We supply treatment equipment to physiotherapy and spine clinics. They ask for a robotic spinal decompression table that stretches the lower back or the neck at an angle set by the therapist.

1. Volume: 360 tables a year. It sells in the middle of the market, so cost matters, but not above patient safety.
2. Patients weigh up to 175 kg. With the table at rest they may sit down at the side or foot end of the lower-body cushion.
3. Cushion top: 650 mm or lower for getting on, and raised under power to at least 680 mm.
4. Lower body, powered: tilt at least 8° up and 15° down; side bend and rotation at least 12° each way, both usable while tilted down.
5. Lumbar traction: up to 883 N, measured and controlled, along the tilted section, over at least 180 mm.
6. Neck traction, as a separate treatment: 147 N over at least 110 mm, tilt at least 15° up, necks up to 130 mm wide.
7. The upper body is set sideways by hand, at least 12° each way, and locked.
8. Patients push down on the hand grips with 800 N to get up.
9. The patient can stop treatment at any time. On a stop or mains failure, traction falls to nothing unaided and no section drops.
10. Supply: 230 V, 50 Hz, 750 W. Electrical safety to IEC 60601-1. Cushions are wiped with disinfectant.
11. It rolls through a 1,000 mm doorway and stands braked. Fully extended, it fits in 3.1 m.
12. Mass: 250 kg with the operator's console.

The maker is a medical furniture firm with sheet-metal, tube, welding, machining, coating, woodworking and upholstery shops. Moulders, foundries and suppliers of drives and controls are within reach.

The designer's answer:

## A seated patient sets the loads

A 175 kg patient weighs 1,717 N. Lying down spreads that weight, so sitting governs. I place the seat 60 mm inside the cushion's edge, with the slides home.

- At the side: 1,717 × 0.25 = 430 N m about the rotation axis.
- At the foot end: 1,717 × 0.674 = 1,157 N m about the tilt axis. The section's own weight brings this to an estimated 1,440 N m.
- About the column: 1,717 × 0.824 = 1,415 N m, an estimated 1,490 N m with the table's own imbalance.

## Aim the section first, pull last

One column carries a centre frame. From there toward the feet come tilt, side bend, rotation and finally the pull slide. Toward the head come a hand-set chest swing, neck tilt and neck pull.

| Choice | Taken | Alternative | Why it loses |
|---|---|---|---|
| Lift | One 160 mm telescopic column | A second column above the foot castors | At 15° down the section drops 570 × tan 15° = 153 mm there |
| Pull | Slide above the three angles | Slide below them | At 15° tilt, 883 × sin 15° = 229 N would act across the section |
| Angle drives | Screw actuators on levers | Worm gearmotors at the hinges | A 200 mm wheel would see 1,440 / 0.1 = 14.4 kN at its teeth |
| Release | Self-locking screw, driven home | Screw that lets go | About 130 kg of legs and carriage would pull downhill with 130 × 9.81 × sin 15° = 330 N |

## What each drive has in hand

| Axis | Asked | Given |
|---|---|---|
| Lift | 1,717 + 201 kg × 9.81 = 3,690 N; 1,490 N m | 4,000 N; 1,500 N m moving, 3,000 standing |
| Tilt | 1,440 N m level | 12 kN × 0.132 m = 1,585 N m level; 1,460 at 10° up |
| Side bend, tilted 20° | 1,717 × sin 20° × 0.41 m = 241 N m for a side seat with bend and rotation at 15° and the slide out, plus own weight | 3 kN × 0.134 m = 400 N m |
| Rotation | 430 N m level; 1,717 × 0.291 m = 500 N m rotated 15° | 6 kN × 0.118 m = 708 N m |
| Lumbar pull, 10° up | 883 + 130 × 9.81 × sin 10° = 1,105 N | 2,000 N |
| Neck tilt | about 125 N m, estimated | 3 kN × 0.083 m = 250 N m |
| Neck pull, 20° up | 147 + 39 × 9.81 × sin 20° = 278 N | 500 N |

The levers are taken at their shortest within the range, except where a position is given. All the screws lock themselves, and the angle actuators hold twice their thrust.

## Hinges that take the overhang

Tilt turns on a 25 mm pin between cheeks 360 mm apart, through a sleeve with two bronze bushes. The wide spacing resists the patient's weight at one side.

Side bend needs stiffness in a short height. Two 35 × 62 × 18 taper roller bearings sit 142 mm apart in one housing. They are shimmed to their preload on the bench. The fork passes over them with 1 mm of play, and the nut draws a bush up to close it, so no ear is bent. The chest swing uses the same bearing unit. A screw point in one of five notches locks it, in 7.5° steps.

Rotation runs on a 30 mm shaft in two pillow blocks. The pull slides run on profile rails, 20 mm for the lower body and 15 mm for the head. One rail of each pair lies against a milled shoulder, and the other has side room to follow it.

## Traction that is measured and lets go

Each pull actuator pushes its carriage through a load cell: 2 kN for the lumbar pull, 1 kN for the neck. The controller allows for the slide's downhill weight. During lumbar traction the head carriage rests against a tongue on its tray. The chest tether's 883 N therefore bypasses the neck pull's cell and actuator.

The patient's switch is normally closed and feeds the stop relay directly, with no software between. When it opens, or the mains fail, a release relay runs both pulls home from a battery-backed supply. Full lumbar travel takes 203 / 8 = 25 s, though the straps should slacken much earlier.

## Tilting above a fixed deck

Low down, a tilted section would strike the base. The controller therefore allows downward tilt or rotation only with the top at 700 mm or more. It adds 4 mm for each degree by which the two together exceed 20°. The rule also stops the lift from lowering a tilted section past that height. Upward tilt and side bend together stay within 15°, because the cushions would meet.

The column's lower limit switch stops the top at 615 mm, and its 150 mm stroke leaves at most 3 mm beyond that. At 584 mm, with the head level, a full paper roll would clear the hood by only 0.5 mm, a finger trap, and could strike a lid screw as the chest swings. At 615 mm the gap is 31.5 mm, and about 29 mm over the screw.

## Getting up by the grips

The grip lies 472 mm along and 57 mm across from its post, so 800 N gives 378 and 46 N m. The 28 mm square stainless post sees 424 N m / 3,633 mm³ = 117 MPa, against a yield of about 210. The bar sees 800 × 0.386 / 2,480 mm³ = 124 MPa at the bracket's edge; it is S355. The sleeve's mouth takes concentrated contact and needs a load test.

## Standing on four castors

The castors stand 1,240 mm apart along the table, and their wheels 550 mm apart across it.

- A patient seated at a foot corner of the lower-body cushion puts 175 × 1,342/1,240 × 525/550 = 181 kg on one foot castor. About 60 kg of table makes that 241 kg.
- A push of 800 N on a grip, with the chest section swung 15°, puts 81.5 × 1,508/1,240 × 768/550 = 138 kg on one head castor. About 72 kg of table makes that 210 kg. The patient's other 93.5 kg, on the middle of the chest cushion, adds 93.5 × 1,065/1,240 × 312/550 = 46 kg, which makes 256 kg.

Castors rated for 150 kg would be overloaded by both, so these are low heavy-duty ones rated for 300 kg. They are 88 mm high; a taller make may add 35 mm at most before the top passes 650 mm.

The 241 kg holds with the lower body straight and its slide home. With the slide out it becomes 175 × 1,545/1,240 × 525/550 + 64 = 272 kg. With the section bent 15° as well it becomes 175 × 1,454/1,240 × 718/550 + 64 = 332 kg. That is too much, and the brief lets patients sit there whenever the table is at rest, so the castors must be rated above 332 kg. Until they are, the section must be straightened before anyone sits down there.

The foot castors stand 610 mm beyond the column's nearer bearer. There, 241 kg on one of them bends its rail with 241 × 9.81 × 0.61 = 1,442 N m, and 1,442 N m / 8,040 mm³ = 179 MPa, against a yield of 235. That leaves little in hand, and 332 kg would give 247 MPa and leave the rail bent. The rails must therefore become S355, in the same tube at least, and the base needs a load test.

The ankle pad is not a seat, yet people will sit there. With slide and rest out and the castors only 1,040 mm apart, 175 kg × 0.84 m = 147 kg m would outweigh the table's 120 kg × 1.04 m = 125 kg m and tip it. At 1,240 mm, 175 kg × 0.64 m = 112 kg m meets 143 kg × 1.24 m = 177 kg m, or about 165 once the parts slid out are allowed for. The base reaches under the lower body for this, and at the limits of the height rule the side covers pass about 25 mm above its deck.

## Processes for 360 tables

Laser cutting, bending and welding need no dedicated dies, which suits this volume.

| Pieces | Material | Process | What it asks of the shape |
|---|---|---|---|
| Base | S235, rails to become S355; 50 × 50 × 3 tube | Sawn, welded | Square ends, vent holes |
| Centre frame, yoke, spine | S355, mostly 8 to 15 mm plate | Laser-cut, welded | Flat profiles; fork and bearing bores cut after welding |
| Rotating frame | S235 tube 40 × 40 × 5, S355 plates | Sawn or laser-cut, welded | Wall left for milled rail seats |
| Carriages, head tray | S355, 5 and 6 mm | Laser-cut, bent | Open flanges |
| Deck, hood, electrics tray | DC01, 2 mm | Laser-cut, bent | Corner gaps |
| Hinge pins, shaft | C45 | Turned, milled, ground | Flats for locking screws |
| Hinge bushes | Phosphor bronze | Turned | Flange takes side thrust |
| Armrest posts, sleeves, brackets | Stainless 304 | Sawn or laser-cut | Sliding faces left uncoated |
| Cushions | Plywood, two foams, vinyl leathercloth | Routed, cut, upholstered | Rounded edges |
| Neck horns | Skinned polyurethane foam | Moulded | Taper, core hole |
| Harness | Fabric | Cut, sewn | Overlaps for hook tape |

The column, actuators, bearings, rails, sensors, power supply, controller, castors and touch panel are bought.

## Leads across moving joints

A 25 mm conduit hangs from the hood to a box on the rotating frame. A 20 mm conduit serves the centre box, which feeds the chest and head boxes. Actuator and sensor leads in the sections end in keyed plugs. The console stands apart on one cable, which keeps it out of the table's width.

## Build and service

1. Weld the frames, machine their fits and coat them.
2. Fit the castors, electrics, deck, column and hood, then the centre frame.
3. Pin on the yoke, then add the spine, rotating frame, rails and carriage.
4. Add the chest and head sections, leads, cushions, covers and harness.
5. Calibrate the cells and angles; test the stop, the release, the height rule and the earth.

An actuator comes out by its two clevis pins once its lead is unplugged and its section is propped; for the lumbar pull, the carriage is lifted off first. Ten screws free each lower side cover; on one side the ankle rest's knob must come out first.

## Check against the brief

| Need | Verdict |
|---|---|
| 360 a year, mid-market cost | Processes suit the volume; not costed |
| 175 kg, seated | Missed with the section bent 15° and its slide out: 332 kg on a castor rated for 300 kg, base rails at 247 MPa of 235. Met by calculation with the section straight and its slide home: at most 241 kg on a castor; base rails at 179 MPa, to be load-tested; level and with slides home, the column has only 10 N m spare while moving |
| Top 650 or lower, 680 or higher | Heights met: 615 to 762 mm; the lift has only 8% of thrust in hand on an estimated 201 kg of table, which must be weighed and the lift tested at full load |
| Lower-body angles | Met: 10° up, 20° down, 15° each way; 15° down with 12° rotation needs the top at 728 mm |
| Lumbar pull | Met: 883 N, 203 mm |
| Neck | Met: 147 N, 127 mm, 20° up; the horns open to about 144 mm |
| Chest swing | Met: 15° each way |
| 800 N on a grip | Castors, post and bar met by calculation; sleeve to be tested |
| Stop and release | Circuit provided; no section drops, as every drive's screw locks itself; release time to be tested |
| 230 V, 750 W | Met while running: one pull and two angle drives take 15 A × 24 V = 360 W, plus the controls. A start may reach the supply's limit of 31 A × 24 V = 744 W, which with losses is over 750 W at the mains; that limit must be set lower and starting peaks tested |
| IEC 60601-1, disinfectant | Missed: nothing outside the controller backs up the height rule; the standard's safety factors for parts that carry the patient are to be worked out, the rest to be tested |
| 1,000 mm doorway | Met: about 880 mm with the hanging conduit, harness laid on top; all four castors have total-lock brakes |
| 3.1 m length | Met: about 2.75 m with slides and ankle rest out |
| 250 kg | Missed: estimated 287 kg, 15% over |

The extra mass is the price of plate frames that carry a seated patient. Can the buyer accept 287 kg or slightly more? Other points stay open:

- No mechanical stop backs up the height rule; one fault could crush someone against the base. Height and angle switches outside the controller must cut the motors first, yet let the lift rise to free a person; their places, circuit and settings are to be worked out, and the model that follows doesn't have them.
- With the slide fully out, a patient seated at the foot end can be held but not lifted. With the section bent 15° as well, a seat at the foot corner overloads a castor and its rail; the model doesn't have the stronger ones yet.

Next:

1. Work out the added switches and test them with the controller failed.
2. Get the buyer's answer on mass.
3. Choose castors rated above 332 kg and change the base rails to S355.

All three hold up release, and so do the tests still open above.

design.py (build123d, millimetres) builds the pieces and their assembly, and ends with product, the parts list, where each made piece names the folder of its shop programs. Its other words: bodies: what moves as one, the first standing still; joins: how the copies of a body hold; joints: a tree, each at 0 in the pose drawn; stops: copies that meet at the end of a range; loops: pins that close a linkage; cables: drawn only; order: each copy with the way it comes from, and how far; show: about six seconds of the product at work; beside: lies by the product; slings: cloth or cord fast to two bodies; bends: pressed aside as the other moves; carries: the load of its use; yearly: how many are made in a year; spec: the ratings, loads, sizes and flows of such a product; drives: what moves each axis; tools: tool points with their payload. Part 1 of 6:

FILE: design.py
"""Robotic 3D spinal decompression table: lift, three lumbar angles and pull, a hand-set chest swing, neck tilt and pull."""

import math
from collections import namedtuple
from functools import cache

from build123d import *


# ---------------------------------------------------------------- sizes
# x runs toward the feet, y across the table, z up.
SIDES = (-1, 1)
SHEET = 2  # covers, deck and trays
PLATE, HEAVY, THICK = 8, 10, 12  # frame plates
CLEAR = {3: 3.4, 4: 4.5, 5: 5.5, 6: 6.6, 8: 9, 10: 11, 12: 13.5}  # clearance holes, ISO 273 medium
PITCH = {3: 0.5, 4: 0.7, 5: 0.8, 6: 1, 8: 1.25, 10: 1.5, 12: 1.75, 14: 2, 16: 1.5, 24: 3}  # ISO 261 coarse; M16 is a cable gland's
VENT = 4.5  # in tubes that are welded shut
SLIP = 0.3  # play of a cut hole round a tube or a clamped pin
RUNNING = 0.05  # play that comes off a shaft
PRESS, CLOSES = 0.06, 0.04  # interference of a bush, and how far its bore closes when it is pressed in
LEAD_IN, BAR_CORNER = 1, 1.5
CLINCH_HOLE, STUD_HOLE = {4: 5.4, 5: 6.4}, 5  # self-clinching nuts and M5 studs in sheet
RIVET_HOLE, RIVET_HEAD, RIVET_LONG, RIVET_PLAIN = 7, 8, 11, 4  # flush M5 rivet nuts in tubes
SET_SCREW, SET_SCREW_LONG, FLAT_DEEP, FLAT_LONG = 6, 20, 1, 9.5  # each hinge pin is locked on a flat at both ends
RAIL_SEAT, RAIL_FLOAT = 1, 1  # seats milled after welding: the near rail lies against a shoulder, the far one has room to follow it

# Ranges from the flat table
TOP_LOW, TOP_HIGH = 615, 762  # lower down, a full paper roll would trap fingers on the hood
FLEX_UP, FLEX_DOWN, SIDE_BEND, ROTATION, LUMBAR_STROKE = 10, 20, 15, 15, 203
CHEST_SWING, NECK_DOWN, NECK_UP, NECK_STROKE = 15, 5, 20, 127
TILT_TOP, TILT_FREE, TILT_RISE = 700, 20, 4  # lowest top with a section tilted down or rolled; degrees that it allows; rise for each further degree
NECK_POSE = 4
ANKLE_TRAVEL = 150

# Base
BASE_TUBE, BASE_WALL, BASE_Z = 50, 3, 100
BASE_HEAD, BASE_FOOT, RAIL_Y, END_TUBE = -800, 700, 253, 576
BASE_TOP, BASE_MID, BASE_HALF = BASE_Z + BASE_TUBE, BASE_Z + BASE_TUBE / 2, RAIL_Y + BASE_TUBE / 2
SKIRT_Z, SKIRT_SCREW_Z = 95, 122
HOOD_FOOT, HOOD_TOP, HOOD_BEND = -215, 218, 6
HOOD_SCREWS, DECK_SCREWS = (-740, -510, -280), (-197, 214, 625)
LID_SCREWS = [(x, s * 190) for x in (-772, -239) for s in SIDES]
DECK_TOP_SCREWS = [(667, s * RAIL_Y) for s in SIDES]
CAP_RIBS, CAP_RIB_PITCH, CAP_RIB_DEEP = 4, 5, 0.8
COLUMN_X, COLUMN, COLUMN_RAM, COLUMN_STAGE = -70, 160, 146, 360
COLUMN_BOLTS = [(a * 55, b * 55) for a in SIDES for b in SIDES]
BEARER_X = 110  # either side of the column
CASTOR_X, CASTOR_WHEEL, CASTOR_TRAIL = (COLUMN_X - 520, COLUMN_X + 720), 63, 22  # the foot pair keeps the table from tipping under someone on the ankle pad
CASTOR_Z = BASE_Z - THICK

# Electrics under the hood
TRAY_HEAD, TRAY_HALF, TRAY_LIP = BASE_HEAD + 4, 271, 45
TRAY_FLOOR = BASE_TOP + SHEET
TRAY_SCREWS = [(x, s * RAIL_Y) for x in (-700, -310) for s in SIDES]
Unit = namedtuple("Unit", "x y long wide high")
SUPPLY, PLC = Unit(-690, 95, 237, 100, 41), Unit(-680, -135, 140, 95, 45)
ANALOGUE, UPS, BATTERY, STOP_RELAY = Unit(-575, -170, 90, 70, 40), Unit(-575, -38, 90, 70, 40), Unit(-575, 85, 97, 90, 55), Unit(-575, 188, 50, 35, 40)
RELEASE_RELAY = Unit(-472, 0, 60, 40, 40)
SPEED_UNITS = [Unit(RELEASE_RELAY.x, s * 110, 70, 55, 30) for s in SIDES]
UNIT_EAR = 8
BOARD_AT, BOARD_LONG, BOARD_WIDE, BOARD_THICK, BOARD_RISE = (-360, 0), 320, 100, 1.6, 8
STANDOFF_HOLE = 4.2
BOARD_HOLES = [(x, s * 45) for x in (-154, -72, 72, 154) for s in SIDES]
CHANNELS = ["side bend", "rotation", "lift", "neck tilt", "flexion"]  # channels 1 to 5, along the board
CHANNEL_PITCH, TERMINAL_HIGH = 48, 12
TERMINALS = {**{name: (CHANNEL_PITCH * (k - 2), -42) for k, name in enumerate(CHANNELS)}, "supply": (138, 20), "control": (-138, 0)}
EARTH_AT, BOND_AT, HOOD_BOND_AT = (-735, -40), (-712, -40), (-650, -40)
PANEL_Z, SOCKET_Y, INLET_Y, CONSOLE_GLAND_Y, COLUMN_GLANDS = 185, 205, 120, 40, (0, -40)
SOCKET_SCREWS = [(a * 41.5, b * 16) for a in SIDES for b in SIDES]  # industrial connector, size 10B
SOCKET_HIGH, PLUG_HIGH, INLET_SCREW, GLAND_HOLE = 28, 48, 32, 16.4

# Junction boxes and their round plugs
Port = namedtuple("Port", "thread boss nut long")
LEAD_PORT, TRUNK_PORT = Port(12, 16, 15, 32), Port(23, 28, 26, 45)  # M12 x 1 of IEC 61076-2, and M23 x 1
PORT_HIGH, PORT_THREAD, PORT_FINE, PORT_KEY, PORT_PITCH = 12, 7, 1, 4, 22
BOX_LONG, BOX_WIDE, BOX_HIGH, BOX_SCREW = 92, 46, 32, 53
LUMBAR_BOX_X, LUMBAR_BOX_LOW, LUMBAR_BOX, LUMBAR_BOX_WALL, LUMBAR_BOX_SCREWS = 224, 434, (96, 112, 70), 3, (-14, 34)
LUMBAR_PORT_Z = (496, 468)

# Centre frame
DECK_Z, CUSHION = 630, 82  # underside and thickness of the cushions
TOP_Z = DECK_Z + CUSHION
CENTRE_HEAD, CENTRE_FOOT, CENTRE_HALF, CHEEK_Y, CHEEK_Z, BULKHEAD_Z = -215, 30, 230, 180, 400, 380
CENTRE_Z = DECK_Z - HEAVY
CENTRE_BOX, CENTRE_RIB, ANCHOR_GUSSET_Z = (-90, 540), 50, 428

# Lumbar flexion
FLEX_X, FLEX_Z, FLEX_PIN = 80, 480, 25
SLEEVE_D, SLEEVE_BORE, SLEEVE_HALF = 45, 30, 176
BUSH_D, BUSH_LONG, BUSH_RIM, END_PLAY = 32, 25, 42, 0.5
LEVER_Y, LEVER_EYE, FLEX_ANCHOR = 125, (40, -145), (-180, 405)
SHELF_GAP = 60  # between the two plates that hold a kingpin housing
PIN_BOLT, PIN_THREAD, WASHER_D, WASHER_T = 12, 22, 36, 4

# Both kingpins
HOUSING_D, HOUSING_BORE, HOUSING_LONG, HOUSING_RING = 75, 55, 160, 52
CONE_BORE, BEARING_D, BEARING_T = 35, 62, 18  # taper roller bearing 32007, ISO 355
BEARING_SEAT, CONE_SEAT = BEARING_D - 0.03, CONE_BORE + 0.012  # N7 and k5
SPACER_T, SPACER_D, SPACER_HUB, SHIELD_STEP, SHIELD_BORE = 5, 70, 45, 1, CONE_BORE - 0.05
SHIM_T, SHIM_D = 0.5, 42  # between each cone and the sleeve's shoulder, peeled on the bench until the bearings have their preload
CONE_SLEEVE_D, CONE_SHOULDER, CONE_SLEEVE_HALF = 40, HOUSING_LONG / 2 - BEARING_T, HOUSING_LONG / 2 + SPACER_T - 0.5
KINGPIN, KINGPIN_HEAD, KINGPIN_HEAD_T, KINGPIN_THREAD, KINGPIN_TAIL, KINGPIN_FLATS, KINGPIN_FLATS_HIGH = 25, 50, 8, 24, 40, 41, 6
FORK_WIDE, FORK_HOLE, FORK_IN = 100, 40, HOUSING_LONG / 2 + SPACER_T
FORK_PLAY, FORK_BUSH_LONG = 1, 15  # a fork goes over the bearings with play; the nut draws a bush up through its lower ear, so that no ear is bent
FORK_OUT, FORK_LOW = FORK_IN + THICK, FORK_IN + FORK_PLAY + THICK
MAGNET_D, MAGNET_T, MAGNET_SEAT = 6, 3, 6.1
HOLDER_D, HOLDER_LONG, HOLDER_SEAT, HOLDER_SUNK = 10, 16, 10.1, 5  # brass, to keep the magnet's field out of the steel

# Lumbar side bend and rotation
BEND_X, BEND_ARM, BEND_ANCHOR_X, FORK_REACH, BACK_T = 175, 140, 430, 60, 15
BEND_Z = FLEX_Z - SHELF_GAP / 2 - PLATE / 2
SENSOR_FOOT, SENSOR_Z = (72, 14), 614
ROLL_Z, ROLL_SHAFT, ROLL_SPACER, CROSS_T = 520, 30, 18, 12
ROLL_SPACER_D, ROLL_SPACER_BORE = 40, ROLL_SHAFT + 0.2
PILLOW_X, PILLOW_HIGH, PILLOW_BOLTS, PILLOW_FOOT, PILLOW_HUB = (345, 625), 42.9, 121, 17, 22.2  # pillow block UCP206
PILLOW_SLOT, PILLOW_BOLT, PILLOW_WASHER = (21, 17), 14, (15, 28, 2.5)
SPINE_W, SPINE_H, SPINE_END, FRAME_WALL = 50, 80, 655, 5
SPINE_X, SPINE_TOP = BEND_X + FORK_REACH + BACK_T, ROLL_Z - PILLOW_HIGH - THICK
CROSS_X = (PILLOW_X[0] - PILLOW_HUB - ROLL_SPACER - CROSS_T, PILLOW_X[1] + PILLOW_HUB + ROLL_SPACER)
CROSS_RIM, KEY_HOLE = 32, 10  # the cross plates' reach from the shaft; the way for a key through the pull anchor
ROLL_DRIVE_X, ROLL_ANCHOR, ROLL_EYE = 301, (-38, 345), (-188, 545)
ROLL_TUBE, ROLL_TUBE_Y, ROLL_TUBE_X, ROLL_TUBE_LONG = 40, 130, 195, 590
ROLL_SENSOR, FLEX_SENSOR, TILT_SCREW = (62, 30), (85, -75), 20
EYE, BIG_EYE = 15, 18  # metal round a 10 and a 12 mm clevis pin

# Profile rails HGR20 and HGR15 with their blocks
Guide = namedtuple("Guide", "wide high total long screw seat block_long block_wide block_holes")
BIG_GUIDE, SMALL_GUIDE = Guide(20, 17.5, 30, 580, 5, 9, 77.5, 44, (18, 16)), Guide(15, 15, 28, 340, 4, 9.7, 61.4, 34, (13, 13))
RAIL_PITCH, RAIL_END = 60, 20

# Lumbar carriage
CARRIAGE_T, CARRIAGE_X, CARRIAGE_END, COVER_Y = 5, 150, 814, 268
CARRIAGE_Z, CARRIAGE_BEND = DECK_Z - CARRIAGE_T, 8
LUMBAR_RAIL_X, LUMBAR_RAIL_Z, LUMBAR_BLOCKS = 200, CARRIAGE_Z - BIG_GUIDE.total, (245, 535)
COVER_LUGS, COVER_LUG, COVER_SCREW_Z, COVER_SCREW_STEP = (320, 701), 50, 598, 12
FLANGE_AT, FLANGE_SCREW_X, FLANGE_SCREW_Z, FLANGE_EDGE = (321, 486), 134, 37, 12
FLANGE_SCREWS = [(a * FLANGE_SCREW_X, b * FLANGE_SCREW_Z) for a in (-1, 0, 1) for b in SIDES]
PULL_Z, PULL_ANCHOR_X = 586, 340
POST_T, POST_W, POST_Z, POST_TOP, BUCKLE_SCREW = 20, 40, 566, 770, 11
GUIDE_TUBE, GUIDE_Y, GUIDE_X, TIE_TUBE = 30, 205, 485, 25
ANKLE_BAR, ANKLE_BAR_X, ANKLE_BAR_LONG, ANKLE_PLATE_T = 25, 310, 700, 6  # the bars fill their guide tubes at every setting
ANKLE_STOP_X = GUIDE_X - ANKLE_TRAVEL - 8.5 / 2  # the head of an M5 screw under each bar meets the tube's end
GUIDE_Z = CARRIAGE_Z - GUIDE_TUBE / 2
ANKLE_Z = GUIDE_Z + ANKLE_BAR / 2 + ANKLE_PLATE_T
KNOB_X, KNOB_D, KNOB_THREAD, KNOB_HOLE, BOSS_D, BOSS_LONG, LONG_STUD, SHORT_STUD = 635, 56, 8, 16, 16, 12, 140, 45
KNOB_TUBE, KNOB_TUBE_WALL, KNOB_TUBE_LONG, KNOB_STAY_Y = 14, 2.5, 118, 240

# Actuators and load cells
Drive = namedtuple("Drive", "pin slot fork throat gear_long gear_wide tube rod motor motor_long motor_off")
LIGHT_DRIVE, HEAVY_DRIVE = Drive(10, PLATE + 1, 24, 21, 36, 42, 32, 20, 40, 88, 44), Drive(12, HEAVY + 1, 32, 27, 48, 70, 50, 30, 60, 96, 60)
ROLL_DRIVE = HEAVY_DRIVE._replace(gear_long=40, gear_wide=54, tube=40, rod=25, motor=50, motor_long=90, motor_off=50)
FLEX_CLOSED, ANGLE_CLOSED, LUMBAR_CLOSED, NECK_CLOSED = 250, 210, 360, 260
Cell = namedtuple("Cell", "long wide thick thread eye")
BIG_CELL, SMALL_CELL = Cell(76, 51, 19, 12, 38), Cell(64, 51, 13, 8, 30)

# Chest section
CHEST_X, CHEST_Z, CHEST_REACH, CHEST_CHEEK_Y, CHEST_PLATE_T = -275, 510, 95, 100, 4
CHEST_BACK, CHEST_LOW, CHEST_HIGH = CHEST_X - CHEST_REACH, CHEST_Z - FORK_LOW, DECK_Z - CHEST_PLATE_T
CHEST_SKIRTS = [(-442, -330, 275, 515), (-550, -480, 190, 495)]  # from x, to x, y, lower edge
INDEX_R, NOTCH_DEEP, NOTCH_STEP, INDEX_MARGIN = 130, 7.5, 7.5, 6  # the lock screw's point enters one of five notches; step and margin in degrees
LOCK_TURN, LOCK_Z = 6, CHEST_Z - (SHELF_GAP + PLATE) / 2
LOCK_BLOCK_T, LOCK_BLOCK_R, LOCK_BLOCK_DEEP, LOCK_BLOCK_ROOT = 25, INDEX_R + 3, 30, 45
LOCK_POINT, LOCK_POINT_LONG, LOCK_THREAD, LOCK_THREAD_CUT, LOCK_THREAD_END = 8, 10, 14, 48, 55  # lengths from the point
LOCK_STEM, LOCK_STEM_END, LOCK_SPIGOT, LOCK_SPIGOT_LONG, LOCK_BAR, LOCK_BAR_LONG = 20, 215, 12, 10, 20, 165
CHEST_BOX = (-440, 530)
ARM_X, ARM_Y, ARM_Z, ARM_TUBE = -494, 382, 456, (30, 40)  # the posts pass beside and above the hood at any swing and height
ARM_POST, ARM_SLEEVE, ARM_BRACKET_T = 28, 35, 20
ARM_SLEEVE_Z, ARM_SLEEVE_LONG, ARM_KNOB_Z = 418, 90, 492
ARM_POST_LONG, ARM_BAR, ARM_BAR_LONG = 146, 30, 502
ARM_WALL, ARM_BRACKET = 3, 100  # wall of arm, sleeve and bar; the bracket's length along the bar
ARM_BAR_Y, ARM_BAR_X = 325, ARM_X + ARM_POST / 2 - ARM_BAR_LONG
ARM_PAD_X, ARM_PAD_Z = -718, ARM_SLEEVE_Z + ARM_SLEEVE_LONG + ARM_BRACKET_T
GRIP_X, GRIP_TUBE, GRIP_D, GRIP_LONG = -966, 22, 28, 184

# Head section, measured from its hinge
NECK_X, NECK_Z, NECK_PIN = -600, 552, 20
NECK_BUSH_D, NECK_BUSH_RIM = 25, 34
HEAD_TRAY_T, HEAD_TRAY_HALF, HEAD_TRAY_TOP, HEAD_TRAY_LOW, HEAD_TRAY_START, HEAD_TRAY_END, HEAD_STOP_WIDE = 6, 97, 41, -25, 25, -395, 60
HEAD_RAIL_X, HEAD_RAIL_Y, HEAD_RAIL_Z, HEAD_BLOCKS = -380, 60, HEAD_TRAY_TOP - RAIL_SEAT, (-75, -220)
HEAD_START, HEAD_END, HEAD_COVER_Y, HEAD_COVER_LOW = -18, -422, 196, -100
HEAD_CARRIAGE_Z = HEAD_RAIL_Z + SMALL_GUIDE.total
HEAD_DECK = HEAD_CARRIAGE_Z + CARRIAGE_T
HEAD_COVER_SCREWS = [(x, 36) for x in (-55, -190, -325)]
HEAD_PAD_X, HEAD_PAD_Y, HEAD_CUSHION = -229, 105, 112  # fully tilted, the head cushions stay 25 from the chest cushion
BOW_AT, BOW_SPAN, BOW_WIRE, BOW_HIGH = (-68, 15), 64, 8, 20  # strap loops on the head covers
HEAD_TOP = HEAD_DECK + HEAD_CUSHION
NECK_DRIVE_Y, NECK_EYE, NECK_ANCHOR, NECK_PULL_X = -50, (-85, -95), (-435, 430), -68
HEAD_BOX, HEAD_SENSOR = (-180, 0), (-180, 0)
HEAD_POST_T, HEAD_POST_Z, HEAD_POST_TOP, HEAD_POST_SCREW_Z = 12, -15, 140, 45
HEAD_BUCKLE_X, BUCKLE_SEAT_END = -499, -511
PAPER_X, PAPER_LONG, PAPER_T, PAPER_Y = -176, 250, 0.3, 202
ROLL_D, ROLL_CORE, PAPER_ROD, PAPER_ROD_Z, HANGER_T, HANGER_HALF = 72, 25, 8, -161, 3, 132
PAPER_ROD_LONG, BAND_TAIL_TURN, STRAP_TAIL_DROOP = 300, 68, 58
HANGER_SCREWS = [(PAPER_X + s * 100, -80) for s in SIDES]
CRADLE_X, CRADLE_T, CRADLE_WEB, CRADLE_RIB = -97, 5, 55, 30
CRADLE_SOCKET, CRADLE_SOCKET_HIGH = (60, 15), 45  # deep in the slot between the head cushions, clear of a face
BAND_X, BAND_WIDE, BAND_HALF, BAND_HIGH, BAND_T, BAND_BEND = -172, 52, 88, 101, 4, 60
BAND_Z = HEAD_TOP + 0.5
CRADLE_Z, CRADLE_BACK, CRADLE_FRONT, CRADLE_HALF = BAND_Z + BAND_T, -222, -36, 100
CRADLE_TOP = CRADLE_Z + CRADLE_T
SKULL_X, SKULL_LONG, SKULL_HALF, SKULL_T, NECK_TONGUE = -184, 76, 70, 20, (-46, 24)  # the tongue's end and half width
HORN_X, HORN_Y, HORN_TRAVEL = -54, 62, 36
HORN_CORE, HORN_CORE_LONG, SLIDE_T, SLIDE_HALF, SLIDE_LIP = 16, 50, 3, 28, 13
THUMB_X, THUMB_Y, THUMB_THREAD = -133, HORN_Y + HORN_TRAVEL / 2, 5
HORN_ROWS = [(0, -8, 60, 36), (8, -7, 59, 35), (20, 0, 50, 30), (39, 2, 45, 26), (67, 0, 38, 22), (91, -2, 31, 18), (103, -2, 22, 13), (108, -2, 10, 6)]  # z, x, half length, half width

# Upholstery: each outline is that of the vinyl, round the cushion's own middle
PLY, VINYL, PIPING, PIPING_ANGLE, STRAP_T = 18, 1, 3.5, 55, 1.5
T_NUT_BARREL, T_NUT_RIM, T_NUT_SEAT = 7.5, 19, 1.5
Pad = namedtuple("Pad", "half high edge firm screws")
CHEST_PAD_X, MIDDLE_PAD_X, LUMBAR_PAD_X, ANKLE_PAD_X = -420, -89, 456, 934
CHEST_HALF, MIDDLE_HALF, LUMBAR_HALF = 320, 250, 310


def four(x, y):
    return [(a * x, b * y) for a in SIDES for b in SIDES]


HEAD_PAD = Pad([(-198, -95, 42), (198, -95, 42)], HEAD_CUSHION, 32, 25, [(s * 150, 0) for s in SIDES])
CHEST_PAD = Pad([(-133, -185, 45), (-70, -CHEST_HALF, 28), (70, -CHEST_HALF, 28), (145, -185, 45)], CUSHION, 20, 25, [(x, s * y) for x, y in ((-100, 150), (60, 215)) for s in SIDES])
MIDDLE_PAD = Pad([(-119, -MIDDLE_HALF, 36), (119, -MIDDLE_HALF, 36)], CUSHION, 20, 25, four(80, 210))
LUMBAR_PAD = Pad([(-356, -180, 60), (-306, -LUMBAR_HALF, 36), (356, -LUMBAR_HALF, 30)], CUSHION, 20, 25, four(270, 242))
ANKLE_PAD = Pad([(-98, -LUMBAR_HALF, 30), (98, -LUMBAR_HALF, 30)], CUSHION, 20, 25, four(50, 165))
ARM_PAD = Pad([(-228, -56, 24), (228, -56, 24)], 58, 16, 15, [(s * 200, 0) for s in SIDES])
CHEST_STRAP, LUMBAR_STRAP, ANKLE_STRAP = (-420, 126), (217, 128), (128, 96)  # middle, width
STRAP_SHORT, STRAP_SHIFT, STRAP_HEM = 45, 12, 7  # each half of a cross strap ends short of the other side; the lower one lies a little nearer the feet
HOOK_TAPE, HOOK_Y, STRAP_RING, STRAP_RING_WIRE = (100, 240), -145, (134, 24), 6
STRAP_BEND, STRAP_RING_Z = 10, -CUSHION - 2 * VINYL - STRAP_RING_WIRE / 2
BOLSTER_X, BOLSTER_Y, BOLSTER_WIDE, BOLSTER_EDGE = 360, 167, 244, 12
BOLSTER = [(0, 0), (320, 0), (320, 158, 36), (120, 152, 330), (0, 62, 70)]

# Harness: wings are measured along the table and down from the fold
CLOTH, QUILT, QUILT_MARGIN, BINDING, BELT_HALF, BELT_FOLD = 3, 4, 9, 10, 236, 22
YOKE_T = 1
BELT_T = 4 * VINYL + YOKE_T  # the panels lie over the cross straps and the yoke
Wing = namedtuple("Wing", "outline angle overlap")  # the far wing is longer by its overlap, which carries the hook tape
CHEST_WING = Wing([(-270, 0), (-215, 210, 450), (-45, 535, 80), (94, 525, 62), (52, 270, 400), (-85, 0)], 70, 120)
PELVIC_WING = Wing([(-83, 0), (-205, 295, 350), (-222, 552, 58), (-100, 557, 70), (15, 230, 500), (48, 0)], 82, 60)
HOOK_PATCH, PELVIC_HOOK_AT = (150, 90), (-135, 410)
CHEST_PANEL = [(-580, -62, 45), (-450, -152, 300), (-330, -212, 200), (-270, -BELT_HALF), (-90, -BELT_HALF)]
PELVIC_PANEL = [(-86, -BELT_HALF), (48, -BELT_HALF), (100, -190, 150), (186, -72, 110)]
RED_TAPE_X, RING_X, RING_D, RING_WIRE, WEBBING = -28, 338, 60, 6, 45
LOOP_WIDE, LOOP_LONG, LOOP_HIGH = 20, 30, RING_WIRE  # the inside of the webbing loops that the ring is sewn into
BUCKLE_LONG, BUCKLE_BACK, BUCKLE_FLOOR, TETHER_SEWN = 68, 10, 4, 90
CUFF_X, CUFF_Y, CUFF_LONG, CUFF_WIDE, CUFF_HIGH, CUFF_T, CUFF_STRAP = 950, 108, 156, 142, 102, 5, 56

# Console, measured from the foot of its post
CONSOLE_AT, CONSOLE_TURN, CONSOLE_POST, CONSOLE_POST_TOP = (-962, 530), 16, 50, 1005
FOOT_PLATE = [(-225, 0, 190), (-290, -195, 48), (0, -120, 600), (290, -195, 48), (225, 0, 190)]
SHELF_Z, SHELF_WIDE, SHELF_DEEP, SHELF_RIM, SHELF_SCREWS = 865, 395, 250, 17, (-24, -54)
RIB_T, RIB_LONG, RIB_X, SHELF_TAB = 3, 210, 21, 68
STAY_T, STAY_WIDE, STAY_SCREW_Z, STAY_SCREW_UP, STAY_FOOT = 3, 40, 890, 185, 20
SCREEN_Z, SCREEN_WIDE, SCREEN_HIGH, SCREEN_LEAN, SCREEN_DEEP, APRON_HIGH = 1016, 360, 285, 47, 48, 70
APRON_SCREWS = [(s * 16, z) for s in SIDES for z in (965, 993)]
PANEL_UP, PANEL_BEZEL, PANEL_BODY, DISPLAY = 160, (285, 200, 7), (255, 155, 34), (226, 128)
PANEL_SCREWS, BACK_SCREWS = four(135, 70), (75, 210)
CONSOLE_HOLE, CONSOLE_HOLE_Z = 18, 70


# ---------------------------------------------------------------- sketch and feature helpers
def sin(degrees):
    return math.sin(math.radians(degrees))


def cos(degrees):
    return math.cos(math.radians(degrees))


def bends(corners):
    """Each corner as point, radius, the ways in and out, and its turn in radians (left is positive)."""
    points = [Vector(c[0], c[1]) for c in corners]
    for k, corner in enumerate(corners):
        come, go = (points[k] - points[k - 1]).normalized(), (points[(k + 1) % len(points)] - points[k]).normalized()
        yield points[k], corner[2] if len(corner) > 2 else 0, come, go, math.atan2(come.cross(go).Z, come.dot(go))


def rim(corners):
    """A closed wire through corners (x, y) or (x, y, radius)."""
    spans, edges = [], []
    for point, radius, come, go, turn in bends(corners):
        back = radius * math.tan(abs(turn) / 2)
        spans.append((point - come * back, come, point + go * back))
    for (start, come, end), (following, _, _) in zip(spans, spans[1:] + spans[:1]):
        if (end - start).length > 1e-6:
            edges.append(Edge.make_tangent_arc(start, come, end))
        if (following - end).length > 1e-6:
            edges.append(Edge.make_line(end, following))
    return Wire(edges)


def contour(corners, mode=Mode.ADD):
    add(Face(rim(corners)), mode=mode)


def symmetric(half):
    """The corners of an outline from its half below the x axis."""
    return list(half) + [(c[0], -c[1], *c[2:]) for c in reversed(half) if c[1]]


def upright(half):
    """The corners of an outline from its half to the right of the y axis."""
    return list(half) + [(-c[0], *c[1:]) for c in reversed(half) if c[0]]


def moved(corners, x, y):
    return [(c[0] + x, c[1] + y, *c[2:]) for c in corners]


def inset(corners, by):
    """The same outline, drawn further inside."""
    turns = list(bends(corners))
    way, out = math.copysign(1, sum(t[4] for t in turns)), []
    for point, radius, come, go, turn in turns:
        inward = Vector(-(come + go).Y, (come + go).X).normalized() * (way * by / math.cos(turn / 2))
        out.append(((point + inward).X, (point + inward).Y, max(radius - by * way * math.copysign(1, turn), 0) if radius else 0))
    return out


def strip(line, thick, radius):
    """The section of a bent sheet: line is one face, the metal lies to its left, radius is the inside of each bend."""
    near, far = [], []
    for k, (point, own, come, go, turn) in enumerate(bends(line if len(line) > 2 else [*line, (line[0][0] + 1, line[0][1] + 2)])):
        if k >= len(line):
            break
        if k in (0, len(line) - 1):
            come = go = go if k == 0 else come
            turn = 0
        left = point + Vector(-(come + go).Y, (come + go).X).normalized() * (thick / math.cos(turn / 2))
        inside = own or radius
        near.append((point.X, point.Y, (inside + thick * (turn > 0)) * bool(turn)))
        far.append((left.X, left.Y, (inside + thick * (turn < 0)) * bool(turn)))
    return near + far[::-1]


def folded(plane, line, thick, radius, start, end):
    """Adds a bent sheet whose section lies on the plane, from start to end along its normal."""
    with BuildSketch(plane.offset(start)) as section:
        contour(strip(line, thick, radius))
    extrude(section.sketch, amount=end - start, dir=plane.z_dir)


def holes(points, d):
    with Locations(*points):
        Circle(d / 2, mode=Mode.SUBTRACT)


def windows(points, long, wide, radius):
    with Locations(*points):
        RectangleRounded(long, wide, radius, mode=Mode.SUBTRACT)


def facing(point, way):
    """The place of a screw or hole at a point on a face that looks this way."""
    return Location(Plane(origin=point, z_dir=way))


X, Y, Z = Vector(1, 0, 0), Vector(0, 1, 0), Vector(0, 0, 1)
STANDING, HANGING = (Align.CENTER, Align.CENTER, Align.MIN), (Align.CENTER, Align.CENTER, Align.MAX)
LENGTHWISE = Plane.XZ  # sketched in x and z; its normal is -y
CROSSWISE = Plane.YZ  # sketched in y and z; its normal is +x


def drilled(places, d, depth):
    with Locations(*places):
        Cylinder(d / 2, depth, align=HANGING, mode=Mode.SUBTRACT)


def countersunk(places, size, depth):
    """Holes for ISO 10642 heads."""
    head = 1.12 * size + 0.1
    drilled(places, CLEAR[size], depth)
    with Locations(*places):
        Cone(0, head, head, align=HANGING, mode=Mode.SUBTRACT)


def rivet_holes(places):
    drilled(places, RIVET_HOLE, BASE_WALL)
    with Locations(*places):
        Cone(0, RIVET_HEAD / 2, RIVET_HEAD / 2, align=HANGING, mode=Mode.SUBTRACT)


def blind(places, d, depth):
    """Holes that end in the drill's point."""
    drilled(places, d, depth)
    with Locations(*[place * Pos(0, 0, -depth) for place in places]):
        Cone(0, d / 2, d / 2 * math.tan(math.radians(31)), align=HANGING, mode=Mode.SUBTRACT)


def tapped(places, size, depth):
    """Blind threads, drilled three pitches deeper."""
    drilled(places, size, depth)
    blind(places, size - PITCH[size], depth + 3 * PITCH[size])


def box_section(wide, high, wall, long):
    """Adds a rectangular tube along x."""
    with BuildSketch(CROSSWISE) as section:
        RectangleRounded(wide, high, wall + 1)
        RectangleRounded(wide - 2 * wall, high - 2 * wall, 1, mode=Mode.SUBTRACT)
    extrude(section.sketch, amount=long)


def turned(profile):
    """Adds a body of revolution about z through (radius, z)."""
    with BuildSketch(LENGTHWISE) as section:
        contour(profile)
    revolve(section.sketch, Axis.Z)


def rail_holes(guide):
    return [RAIL_END + k * RAIL_PITCH for k in range(int(guide.long // RAIL_PITCH) + 1)]


def rail_seat(guide, y, z, start, end, datum):
    """Cuts the seat of a rail whose middle is at y, into a face at z."""
    with Locations((start, y + RAIL_FLOAT / 2 * datum, z)):
        Box(end - start, guide.wide + RAIL_FLOAT * (2 - datum), RAIL_SEAT, align=(Align.MIN, Align.CENTER, Align.MAX), mode=Mode.SUBTRACT)


def block_holes(guide, along, across):
    return [(x + a, s * across + b) for x in along for s in SIDES for a, b in four(*guide.block_holes)]


def unit_screws(unit):
    return [(unit.x, unit.y + s * (unit.long / 2 + UNIT_EAR)) for s in SIDES]


def box_screws(at):
    return [(at[0] + s * BOX_SCREW, at[1]) for s in SIDES]


def tilt_screws(at):
    return [(at[0] + s * TILT_SCREW, at[1]) for s in SIDES]


UNITS = [SUPPLY, PLC, ANALOGUE, UPS, BATTERY, STOP_RELAY, RELEASE_RELAY, *SPEED_UNITS]
STANDOFFS = [(BOARD_AT[0] - y, BOARD_AT[1] + x) for x, y in BOARD_HOLES]


# ---------------------------------------------------------------- base
def base_rail(side):
    with BuildPart() as rail:
        box_section(BASE_TUBE, BASE_TUBE, BASE_WALL, BASE_FOOT - BASE_HEAD)
        rivet_holes([facing((x - BASE_HEAD, side * BASE_TUBE / 2, SKIRT_SCREW_Z - BASE_MID), Y * side) for x in HOOD_SCREWS + DECK_SCREWS])
        rivet_holes([Pos(x - BASE_HEAD, 0, BASE_TUBE / 2) for x, y in TRAY_SCREWS + DECK_TOP_SCREWS if y > 0])
        drilled([facing((x - BASE_HEAD, 0, -BASE_TUBE / 2), -Z) for x in CASTOR_X], 16, BASE_WALL)  # room for the castor stems
    return rail.part


def make_near_rail():
    return base_rail(-1)


def make_far_rail():
    return base_rail(1)


def make_end_tube():
    with BuildPart() as tube:
        box_section(BASE_TUBE, BASE_TUBE, BASE_WALL, END_TUBE)
    return tube.part


def make_bearer():
    long = 2 * RAIL_Y - BASE_TUBE
    with BuildPart() as tube:
        box_section(BASE_TUBE, BASE_TUBE, BASE_WALL, long)
        drilled([facing((long / 8, 0, -BASE_TUBE / 2), -Z)], VENT, BASE_WALL)
    return tube.part


def make_column_plate():
    with BuildPart() as plate:
        with BuildSketch():
            RectangleRounded(2 * BEARER_X + 20, COLUMN + 60, 10)
            holes(COLUMN_BOLTS, CLEAR[10])
            holes([(0, 0)], 90)
        extrude(amount=HEAVY)
    return plate.part


def make_castor_pad():
    with BuildPart() as pad:
        with BuildSketch():
            RectangleRounded(100, 40, 5)
            holes([(0, 0)], 12)
        extrude(amount=THICK)
    return pad.part


def make_deck():
    """Its origin lies on the rails, under the middle of the column."""
    head, foot, low, half = HOOD_FOOT + 1 - COLUMN_X, BASE_FOOT + SHEET - COLUMN_X, SKIRT_Z - BASE_TOP, BASE_HALF
    with BuildPart() as deck:
        folded(CROSSWISE, [(-half, low), (-half, 0), (half, 0), (half, low)], SHEET, SHEET, head, foot - SHEET)
        folded(LENGTHWISE, [(foot - 20, 0), (foot, 0), (foot, low)], SHEET, SHEET, 5 - half, half - 5)
        with BuildSketch():
            RectangleRounded(COLUMN + 12, COLUMN + 12, 16)
        extrude(amount=SHEET, mode=Mode.SUBTRACT)
        drilled([facing((x - COLUMN_X, s * (half + SHEET), SKIRT_SCREW_Z - BASE_TOP), Y * s) for x in DECK_SCREWS for s in SIDES], CLEAR[5], SHEET)
        drilled([Pos(x - COLUMN_X, y, SHEET) for x, y in DECK_TOP_SCREWS], CLEAR[5], SHEET)
    return deck.part


def make_hood():
    """Its origin lies under the lid, at the head end of the rails."""
    lid, half = HOOD_TOP - SHEET, BASE_HALF
    with BuildPart() as hood:
        folded(CROSSWISE, [(-half, SKIRT_Z - lid), (-half, 0), (half, 0), (half, SKIRT_Z - lid)], SHEET, HOOD_BEND, 3, HOOD_FOOT - BASE_HEAD)
        drilled([facing((x - BASE_HEAD, s * (half + SHEET), SKIRT_SCREW_Z - lid), Y * s) for x in HOOD_SCREWS for s in SIDES], CLEAR[5], SHEET)
        drilled([Pos(x - BASE_HEAD, y, SHEET) for x, y in LID_SCREWS], CLEAR[5], SHEET)
        drilled([Pos(HOOD_BOND_AT[0] - BASE_HEAD, HOOD_BOND_AT[1], SHEET)], STUD_HOLE, SHEET)
    return hood.part


def make_electrics_tray():
    """Floor and both end walls of the hood. Its origin lies on the rails, at their head end."""
    head, foot, high, z = TRAY_HEAD - BASE_HEAD, HOOD_FOOT - BASE_HEAD, HOOD_TOP - SHEET - BASE_TOP, PANEL_Z - BASE_TOP
    floor = lambda points: [Pos(x - BASE_HEAD, y, SHEET) for x, y in points]
    with BuildPart() as tray:
        folded(LENGTHWISE, [(head + TRAY_LIP, high), (head, high), (head, 0), (foot, 0), (foot, high), (foot - TRAY_LIP, high)], SHEET, SHEET, -TRAY_HALF, TRAY_HALF)
        drilled(floor(TRAY_SCREWS), CLEAR[5], SHEET)
        drilled(floor([p for unit in UNITS for p in unit_screws(unit)]), CLINCH_HOLE[4], SHEET)
        drilled(floor(STANDOFFS), STANDOFF_HOLE, SHEET)
        drilled(floor([EARTH_AT, BOND_AT]), STUD_HOLE, SHEET)
        drilled([Pos(x - BASE_HEAD, y, high) for x, y in LID_SCREWS], CLINCH_HOLE[5], SHEET)
        with BuildSketch() as vents:
            with Locations((BOARD_AT[0] - BASE_HEAD, 0)), GridLocations(1, 24, 1, 16):
                SlotOverall(40, 6)
        extrude(vents.sketch, amount=SHEET, mode=Mode.SUBTRACT)
        with BuildSketch(CROSSWISE.offset(foot)) as foot_wall:
            with Locations(*[(s * SOCKET_Y, z) for s in SIDES]):
                RectangleRounded(66, 34, 3)
                with Locations(*SOCKET_SCREWS):
                    Circle(CLINCH_HOLE[4] / 2)
            with Locations(*[(y, z) for y in COLUMN_GLANDS]):
                Circle(GLAND_HOLE / 2)
        extrude(foot_wall.sketch, amount=-SHEET, mode=Mode.SUBTRACT)
        with BuildSketch(CROSSWISE.offset(head)) as head_wall:
            with Locations((INLET_Y, z)):
                RectangleRounded(48, 28, 2)  # IEC 60320 C14 inlet with switch and fuse
                with Locations(*[(s * INLET_SCREW, 0) for s in SIDES]):
                    Circle(CLINCH_HOLE[4] / 2)
            with Locations((CONSOLE_GLAND_Y, z)):
                Circle(GLAND_HOLE / 2)
        extrude(head_wall.sketch, amount=SHEET, mode=Mode.SUBTRACT)
    return tray.part


def make_relay_board():
    with BuildPart() as board:
        with BuildSketch():
            Rectangle(BOARD_LONG, BOARD_WIDE)
            holes(BOARD_HOLES, 3.2)
        extrude(amount=BOARD_THICK)
    return board.part


# ---------------------------------------------------------------- centre frame
def make_centre_plate():
    with BuildPart() as plate:
        with BuildSketch():
            contour(symmetric([(CENTRE_HEAD - COLUMN_X, -CENTRE_HALF, 20), (CENTRE_FOOT - COLUMN_X, -CENTRE_HALF, 20)]))
            holes(moved(MIDDLE_PAD.screws, MIDDLE_PAD_X - COLUMN_X, 0), CLEAR[6])
            holes([(0, 0)], 100)
        extrude(amount=HEAVY)
        countersunk([Pos(x, y, HEAVY) for x, y in COLUMN_BOLTS], 10, HEAVY)
    return plate.part


FLEX_NOSE, NECK_NOSE = 32, 28


def make_centre_cheek():
    """Its origin is the flexion axis."""
    head, foot, low, high = CENTRE_HEAD - FLEX_X, CENTRE_FOOT - FLEX_X, CHEEK_Z - FLEX_Z, CENTRE_Z - FLEX_Z
    with BuildPart() as cheek:
        with BuildSketch():
            contour([(head, high), (head, low), (foot, low, 40), (FLEX_NOSE, -32, 28), (FLEX_NOSE, 30, 28), (foot, 62, 15), (foot, high)])
            holes([(0, 0)], FLEX_PIN)
            holes(moved(box_screws(CENTRE_BOX), -FLEX_X, -FLEX_Z), 4)
        extrude(amount=HEAVY)
        drilled([facing((FLEX_NOSE, 0, HEAVY / 2), X)], SET_SCREW, FLEX_NOSE)
    return cheek.part


def make_centre_rib():
    """Leads the lower-body section's moment from the cheeks to the column."""
    with BuildPart() as rib:
        with BuildSketch():
            contour(upright([(CHEEK_Y, -CENTRE_RIB), (CHEEK_Y, 0)]))
        extrude(amount=PLATE)
    return rib.part


def make_bulkhead():
    high = CENTRE_Z - BULKHEAD_Z
    with BuildPart() as plate:
        with BuildSketch():
            contour(upright([(CHEEK_Y, 0, 5), (CHEEK_Y, high)]))
            windows([(s * 128, 150) for s in SIDES], 56, 110, 20)
        extrude(amount=HEAVY)
    return plate.part


def shelf_outline():
    contour(symmetric([(-HOUSING_RING, -HOUSING_RING + 6, HOUSING_RING - 2), (CENTRE_HEAD - CHEST_X, -85)]))
    holes([(0, 0)], HOUSING_D + SLIP)


def make_kingpin_shelf():
    with BuildPart() as shelf:
        with BuildSketch():
            shelf_outline()
        extrude(amount=PLATE)
    return shelf.part


def outward(degrees, along, across=0):
    """A point on a ray from the chest's kingpin, turned from -y toward the head; across is toward the feet."""
    return across * cos(degrees) - along * sin(degrees), -along * cos(degrees) - across * sin(degrees)


def make_index_shelf():
    """The lower shelf, with the notches that the chest lock enters."""
    span = CHEST_SWING + INDEX_MARGIN
    with BuildPart() as shelf:
        with BuildSketch():
            Circle(INDEX_R)
            contour([(-HOUSING_D / 2, 0), outward(LOCK_TURN + span, INDEX_R), outward(LOCK_TURN, 2 * INDEX_R), outward(LOCK_TURN - span, INDEX_R), (HOUSING_RING, 0)], Mode.INTERSECT)
            shelf_outline()
            with PolarLocations(INDEX_R, round(2 * CHEST_SWING / NOTCH_STEP) + 1, -90 - LOCK_TURN - CHEST_SWING, 2 * CHEST_SWING, endpoint=True):
                Rectangle(2 * NOTCH_DEEP, LOCK_POINT + SLIP, mode=Mode.SUBTRACT)
        extrude(amount=PLATE)
    return shelf.part


def make_flexion_anchor():
    root = CENTRE_HEAD + HEAVY - FLEX_ANCHOR[0]
    with BuildPart() as lug:
        with BuildSketch():
            contour([(root, -22), (18, -18, 17), (18, 18, 17), (root, 45)])
            holes([(0, 0)], HEAVY_DRIVE.pin)
        extrude(amount=HEAVY)
    return lug.part


def make_anchor_gusset():
    """Ties the flexion anchor to the far cheek. Its origin is the corner of cheek and bulkhead."""
    anchor = LEVER_Y + HEAVY / 2 - CHEEK_Y
    with BuildPart() as gusset:
        with BuildSketch():
            contour([(0, 0), (0, anchor), (16, anchor), (55, -10), (55, 0)])
        extrude(amount=PLATE)
    return gusset.part


# ---------------------------------------------------------------- hinge pins and kingpins
def hinge_pin(d, long, bolted=True):
    """A ground pin with a flat at both ends, toward +x."""
    r = (d - RUNNING) / 2
    with BuildPart() as pin:
        turned([(0, 0), (r - LEAD_IN, 0), (r, LEAD_IN), (r, long - LEAD_IN), (r - LEAD_IN, long), (0, long)])
        with Locations((r, 0, 0), (r, 0, long)):
            Box(2 * FLAT_DEEP, d, 2 * FLAT_LONG, mode=Mode.SUBTRACT)
        if bolted:
            tapped([Pos(0, 0, long), facing((0, 0, 0), -Z)], PIN_BOLT, PIN_THREAD)
    return pin.part


FLEX_PIN_LONG, NECK_PIN_LONG = 2 * (CHEEK_Y + HEAVY), 2 * (CHEST_CHEEK_Y + HEAVY)
ROLL_SHAFT_LONG = CROSS_X[1] + CROSS_T - CROSS_X[0]


def make_flexion_pin():
    return hinge_pin(FLEX_PIN, FLEX_PIN_LONG)


def make_roll_shaft():
    return hinge_pin(ROLL_SHAFT, ROLL_SHAFT_LONG, bolted=False)


def make_neck_pin():
    return hinge_pin(NECK_PIN, NECK_PIN_LONG)


def make_pin_washer():
    with BuildPart() as washer:
        with BuildSketch():
            Circle(WASHER_D / 2)
            holes([(0, 0)], CLEAR[PIN_BOLT])
        extrude(amount=WASHER_T)
    return washer.part


Bush = namedtuple("Bush", "bore outer long rim flange")
FLEX_BUSH = Bush(FLEX_PIN + CLOSES, BUSH_D + PRESS, BUSH_LONG, BUSH_RIM, CHEEK_Y - SLEEVE_HALF - END_PLAY)
NECK_BUSH = Bush(NECK_PIN + CLOSES, NECK_BUSH_D + PRESS, 12, NECK_BUSH_RIM, CHEST_CHEEK_Y - HEAD_TRAY_HALF - END_PLAY)


def flanged_bush(size):
    """Its origin lies under the flange."""
    bore, outer, edge = size.bore / 2, size.outer / 2, LEAD_IN / 2
    with BuildPart() as bush:
        turned([(bore, size.flange - edge), (bore, edge - size.long), (bore + edge, -size.long), (outer - edge, -size.long), (outer, edge - size.long), (outer, 0),
                (size.rim / 2, 0), (size.rim / 2, size.flange), (bore + edge, size.flange)])
    return bush.part


def make_flexion_bush():
    return flanged_bush(FLEX_BUSH)


def make_neck_bush():
    return flanged_bush(NECK_BUSH)


def seated_tube(outer, bore, seat, deep, half):
    """A tube about its middle, with a seat in each end."""
    end = [(bore / 2, half - deep), (seat / 2, half - deep), (seat / 2, half - LEAD_IN), (seat / 2 + LEAD_IN, half), (outer / 2 - LEAD_IN, half), (outer / 2, half - LEAD_IN)]
    with BuildPart() as tube:
        turned(symmetric(end))
    return tube.part


def make_flexion_sleeve():
    return seated_tube(SLEEVE_D, SLEEVE_BORE, BUSH_D, BUSH_LONG + 1, SLEEVE_HALF)


def make_kingpin_housing():
    return seated_tube(HOUSING_D, HOUSING_BORE, BEARING_SEAT, BEARING_T, HOUSING_LONG / 2)


KINGPIN_SHANK, KINGPIN_COLLAR = FORK_OUT + FORK_LOW, THICK - 1

def make_kingpin():
    """Its origin lies under the head; its collar fits the fork's upper ear."""
    head, collar, shank, thread, end = KINGPIN_HEAD / 2, (FORK_HOLE - RUNNING) / 2, (KINGPIN - RUNNING) / 2, KINGPIN_THREAD / 2, -KINGPIN_SHANK - KINGPIN_TAIL
    with BuildPart() as pin:
        turned([(0, KINGPIN_HEAD_T), (0, end), (thread - 2, end), (thread, end + 2), (thread, -KINGPIN_SHANK), (shank, LEAD_IN - KINGPIN_SHANK), (shank, -KINGPIN_COLLAR),
                (collar - LEAD_IN, -KINGPIN_COLLAR), (collar, LEAD_IN - KINGPIN_COLLAR), (collar, 0), (head, 0), (head, KINGPIN_HEAD_T)])
        with Locations(*[(0, s * (KINGPIN_FLATS / 2 + 5), KINGPIN_HEAD_T) for s in SIDES]):
            Box(KINGPIN_HEAD, 10, KINGPIN_FLATS_HIGH, align=HANGING, mode=Mode.SUBTRACT)  # spanner flats
        drilled([Pos(0, 0, KINGPIN_HEAD_T)], HOLDER_SEAT, HOLDER_SUNK)
    return pin.part


def make_cone_sleeve():
    """Carries both cones; its shoulders take the nut's force past the rollers."""
    bore, seat, outer, edge = KINGPIN / 2, CONE_SEAT / 2, CONE_SLEEVE_D / 2, LEAD_IN / 2
    with BuildPart() as sleeve:
        turned(symmetric([(bore, CONE_SLEEVE_HALF - LEAD_IN), (bore + LEAD_IN, CONE_SLEEVE_HALF), (seat - edge, CONE_SLEEVE_HALF), (seat, CONE_SLEEVE_HALF - edge), (seat, CONE_SHOULDER), (outer, CONE_SHOULDER)]))
    return sleeve.part


def make_fork_bush():
    bore, outer, half, edge = KINGPIN / 2, (FORK_HOLE - RUNNING) / 2, FORK_BUSH_LONG / 2, LEAD_IN / 2
    with BuildPart() as bush:
        turned(symmetric([(bore, half - edge), (bore + edge, half), (outer - edge, half), (outer, half - edge)]))
    return bush.part


def make_magnet_holder():
    r, edge = HOLDER_D / 2, LEAD_IN / 2
    with BuildPart() as holder:
        turned([(0, 0), (r - edge, 0), (r, edge), (r, HOLDER_LONG), (0, HOLDER_LONG)])
        drilled([Pos(0, 0, HOLDER_LONG)], MAGNET_SEAT, MAGNET_T)
    return holder.part


def make_bearing_shield():
    """Pressed on the sleeve, it covers the rollers, and its rim leads the fork in. Its origin lies on the cone."""
    bore, outer, edge = SHIELD_BORE / 2, SPACER_D / 2, LEAD_IN / 2
    with BuildPart() as shield:
        turned([(bore, edge), (bore + edge, 0), (SPACER_HUB / 2, 0), (SPACER_HUB / 2, SHIELD_STEP), (outer, SHIELD_STEP), (outer, SPACER_T - LEAD_IN), (outer - LEAD_IN, SPACER_T), (bore, SPACER_T)])
    return shield.part


def make_roll_spacer():
    bore, outer, edge = ROLL_SPACER_BORE / 2, ROLL_SPACER_D / 2, LEAD_IN / 2
    with BuildPart() as spacer:
        turned([(bore, 0), (outer, 0), (outer, ROLL_SPACER), (bore + edge, ROLL_SPACER), (bore, ROLL_SPACER - edge)])
    return spacer.part


# ---------------------------------------------------------------- flexion yoke
YOKE_HALF, YOKE_BACK, YOKE_END = LEVER_Y - HEAVY / 2, FLEX_X - 25 - BEND_X, SHELF_GAP / 2 + PLATE + 6


def make_upper_yoke_plate():
    """Its origin is the kingpin."""
    with BuildPart() as plate:
        with BuildSketch():
            contour(symmetric([(YOKE_BACK, -YOKE_HALF), (YOKE_BACK + 60, -YOKE_HALF), (HOUSING_RING, -32, 45)]))
            holes([(0, 0)], HOUSING_D + SLIP)
            holes([(SENSOR_FOOT[0] - BEND_X, s * SENSOR_FOOT[1]) for s in SIDES], 4)
            holes(moved(tilt_screws(FLEX_SENSOR), -BEND_X, 0), 4)
        extrude(amount=PLATE)
    return plate.part


def make_lower_yoke_plate():
    """Its far ear takes the side bend actuator."""
    with BuildPart() as plate:
        with BuildSketch():
            contour([(YOKE_BACK, -YOKE_HALF), (YOKE_BACK + 60, -YOKE_HALF), (HOUSING_RING, -32, 45), (HOUSING_RING, 28, 40), (EYE, 68, 20),
                     (EYE, BEND_ARM + EYE, EYE), (-20, BEND_ARM + EYE, EYE), (-48, YOKE_HALF, 6), (YOKE_BACK, YOKE_HALF)])
            holes([(0, 0)], HOUSING_D + SLIP)
            holes([(0, BEND_ARM)], LIGHT_DRIVE.pin)
        extrude(amount=PLATE)
    return plate.part


def make_yoke_end():
    with BuildPart() as plate:
        with BuildSketch():
            RectangleRounded(76, 2 * YOKE_END, 10)
            holes([(0, 0)], SLEEVE_D + SLIP)
        extrude(amount=HEAVY)
    return plate.part


def make_flexion_lever():
    x, z = LEVER_EYE
    with BuildPart() as lever:
        with BuildSketch():
            contour([(-38, YOKE_END, 10), (-38, -YOKE_END, 40), (x - 18, z + 30, 40), (x - 18, z - 18, 17), (x + 18, z - 18, 17), (x + 18, z + 30, 40), (38, -YOKE_END, 40), (38, YOKE_END, 10)])
            holes([(0, 0)], SLEEVE_D + SLIP)
            holes([LEVER_EYE], HEAVY_DRIVE.pin)
        extrude(amount=HEAVY)
    return lever.part


YOKE_TOP = FLEX_Z + SHELF_GAP / 2 + PLATE


def make_sensor_bracket():
    """Holds the side bend sensor over the kingpin. Its origin lies on the yoke, under the kingpin's axis."""
    foot, high = SENSOR_FOOT[0] - BEND_X, SENSOR_Z - YOKE_TOP
    with BuildPart() as bracket:
        folded(LENGTHWISE, [(foot - 10, 0), (foot + 30, 0), (foot + 30, high), (22, high)], SHEET, SHEET, -22, 22)
        drilled([Pos(foot, s * SENSOR_FOOT[1], SHEET) for s in SIDES], CLEAR[4], SHEET)
        drilled([Pos(s * 12, 0, high + SHEET) for s in SIDES], CLEAR[3], SHEET)
    return bracket.part


# ---------------------------------------------------------------- spine and roll frame
def make_spine_fork():
    with BuildPart() as fork:
        with BuildSketch():
            contour(symmetric([(-40, -36, 36), (FORK_REACH, -FORK_WIDE / 2 + 6)]))
            holes([(0, 0)], FORK_HOLE)
        extrude(amount=THICK)
    return fork.part


def make_spine_back():
    with BuildPart() as plate:
        with BuildSketch():
            contour(upright([(FORK_WIDE / 2, -FORK_LOW - 5, 5), (FORK_WIDE / 2, FORK_OUT, 5)]))
        extrude(amount=BACK_T)
    return plate.part


def make_spine_gusset():
    """Its origin is the corner of back plate and tube."""
    high = FLEX_Z + FORK_OUT - SPINE_TOP - 5
    with BuildPart() as gusset:
        with BuildSketch():
            contour([(0, 0), (38, 0), (38, 12), (10, high), (0, high)])
        extrude(amount=HEAVY)
    return gusset.part


def make_spine_tube():
    with BuildPart() as tube:
        box_section(SPINE_W, SPINE_H, FRAME_WALL, SPINE_END - SPINE_X)
    return tube.part


def make_pillow_pad():
    with BuildPart() as pad:
        with BuildSketch():
            RectangleRounded(50, 170, 6)
            holes([(0, s * PILLOW_BOLTS / 2) for s in SIDES], PILLOW_BOLT)
        extrude(amount=THICK)
    return pad.part
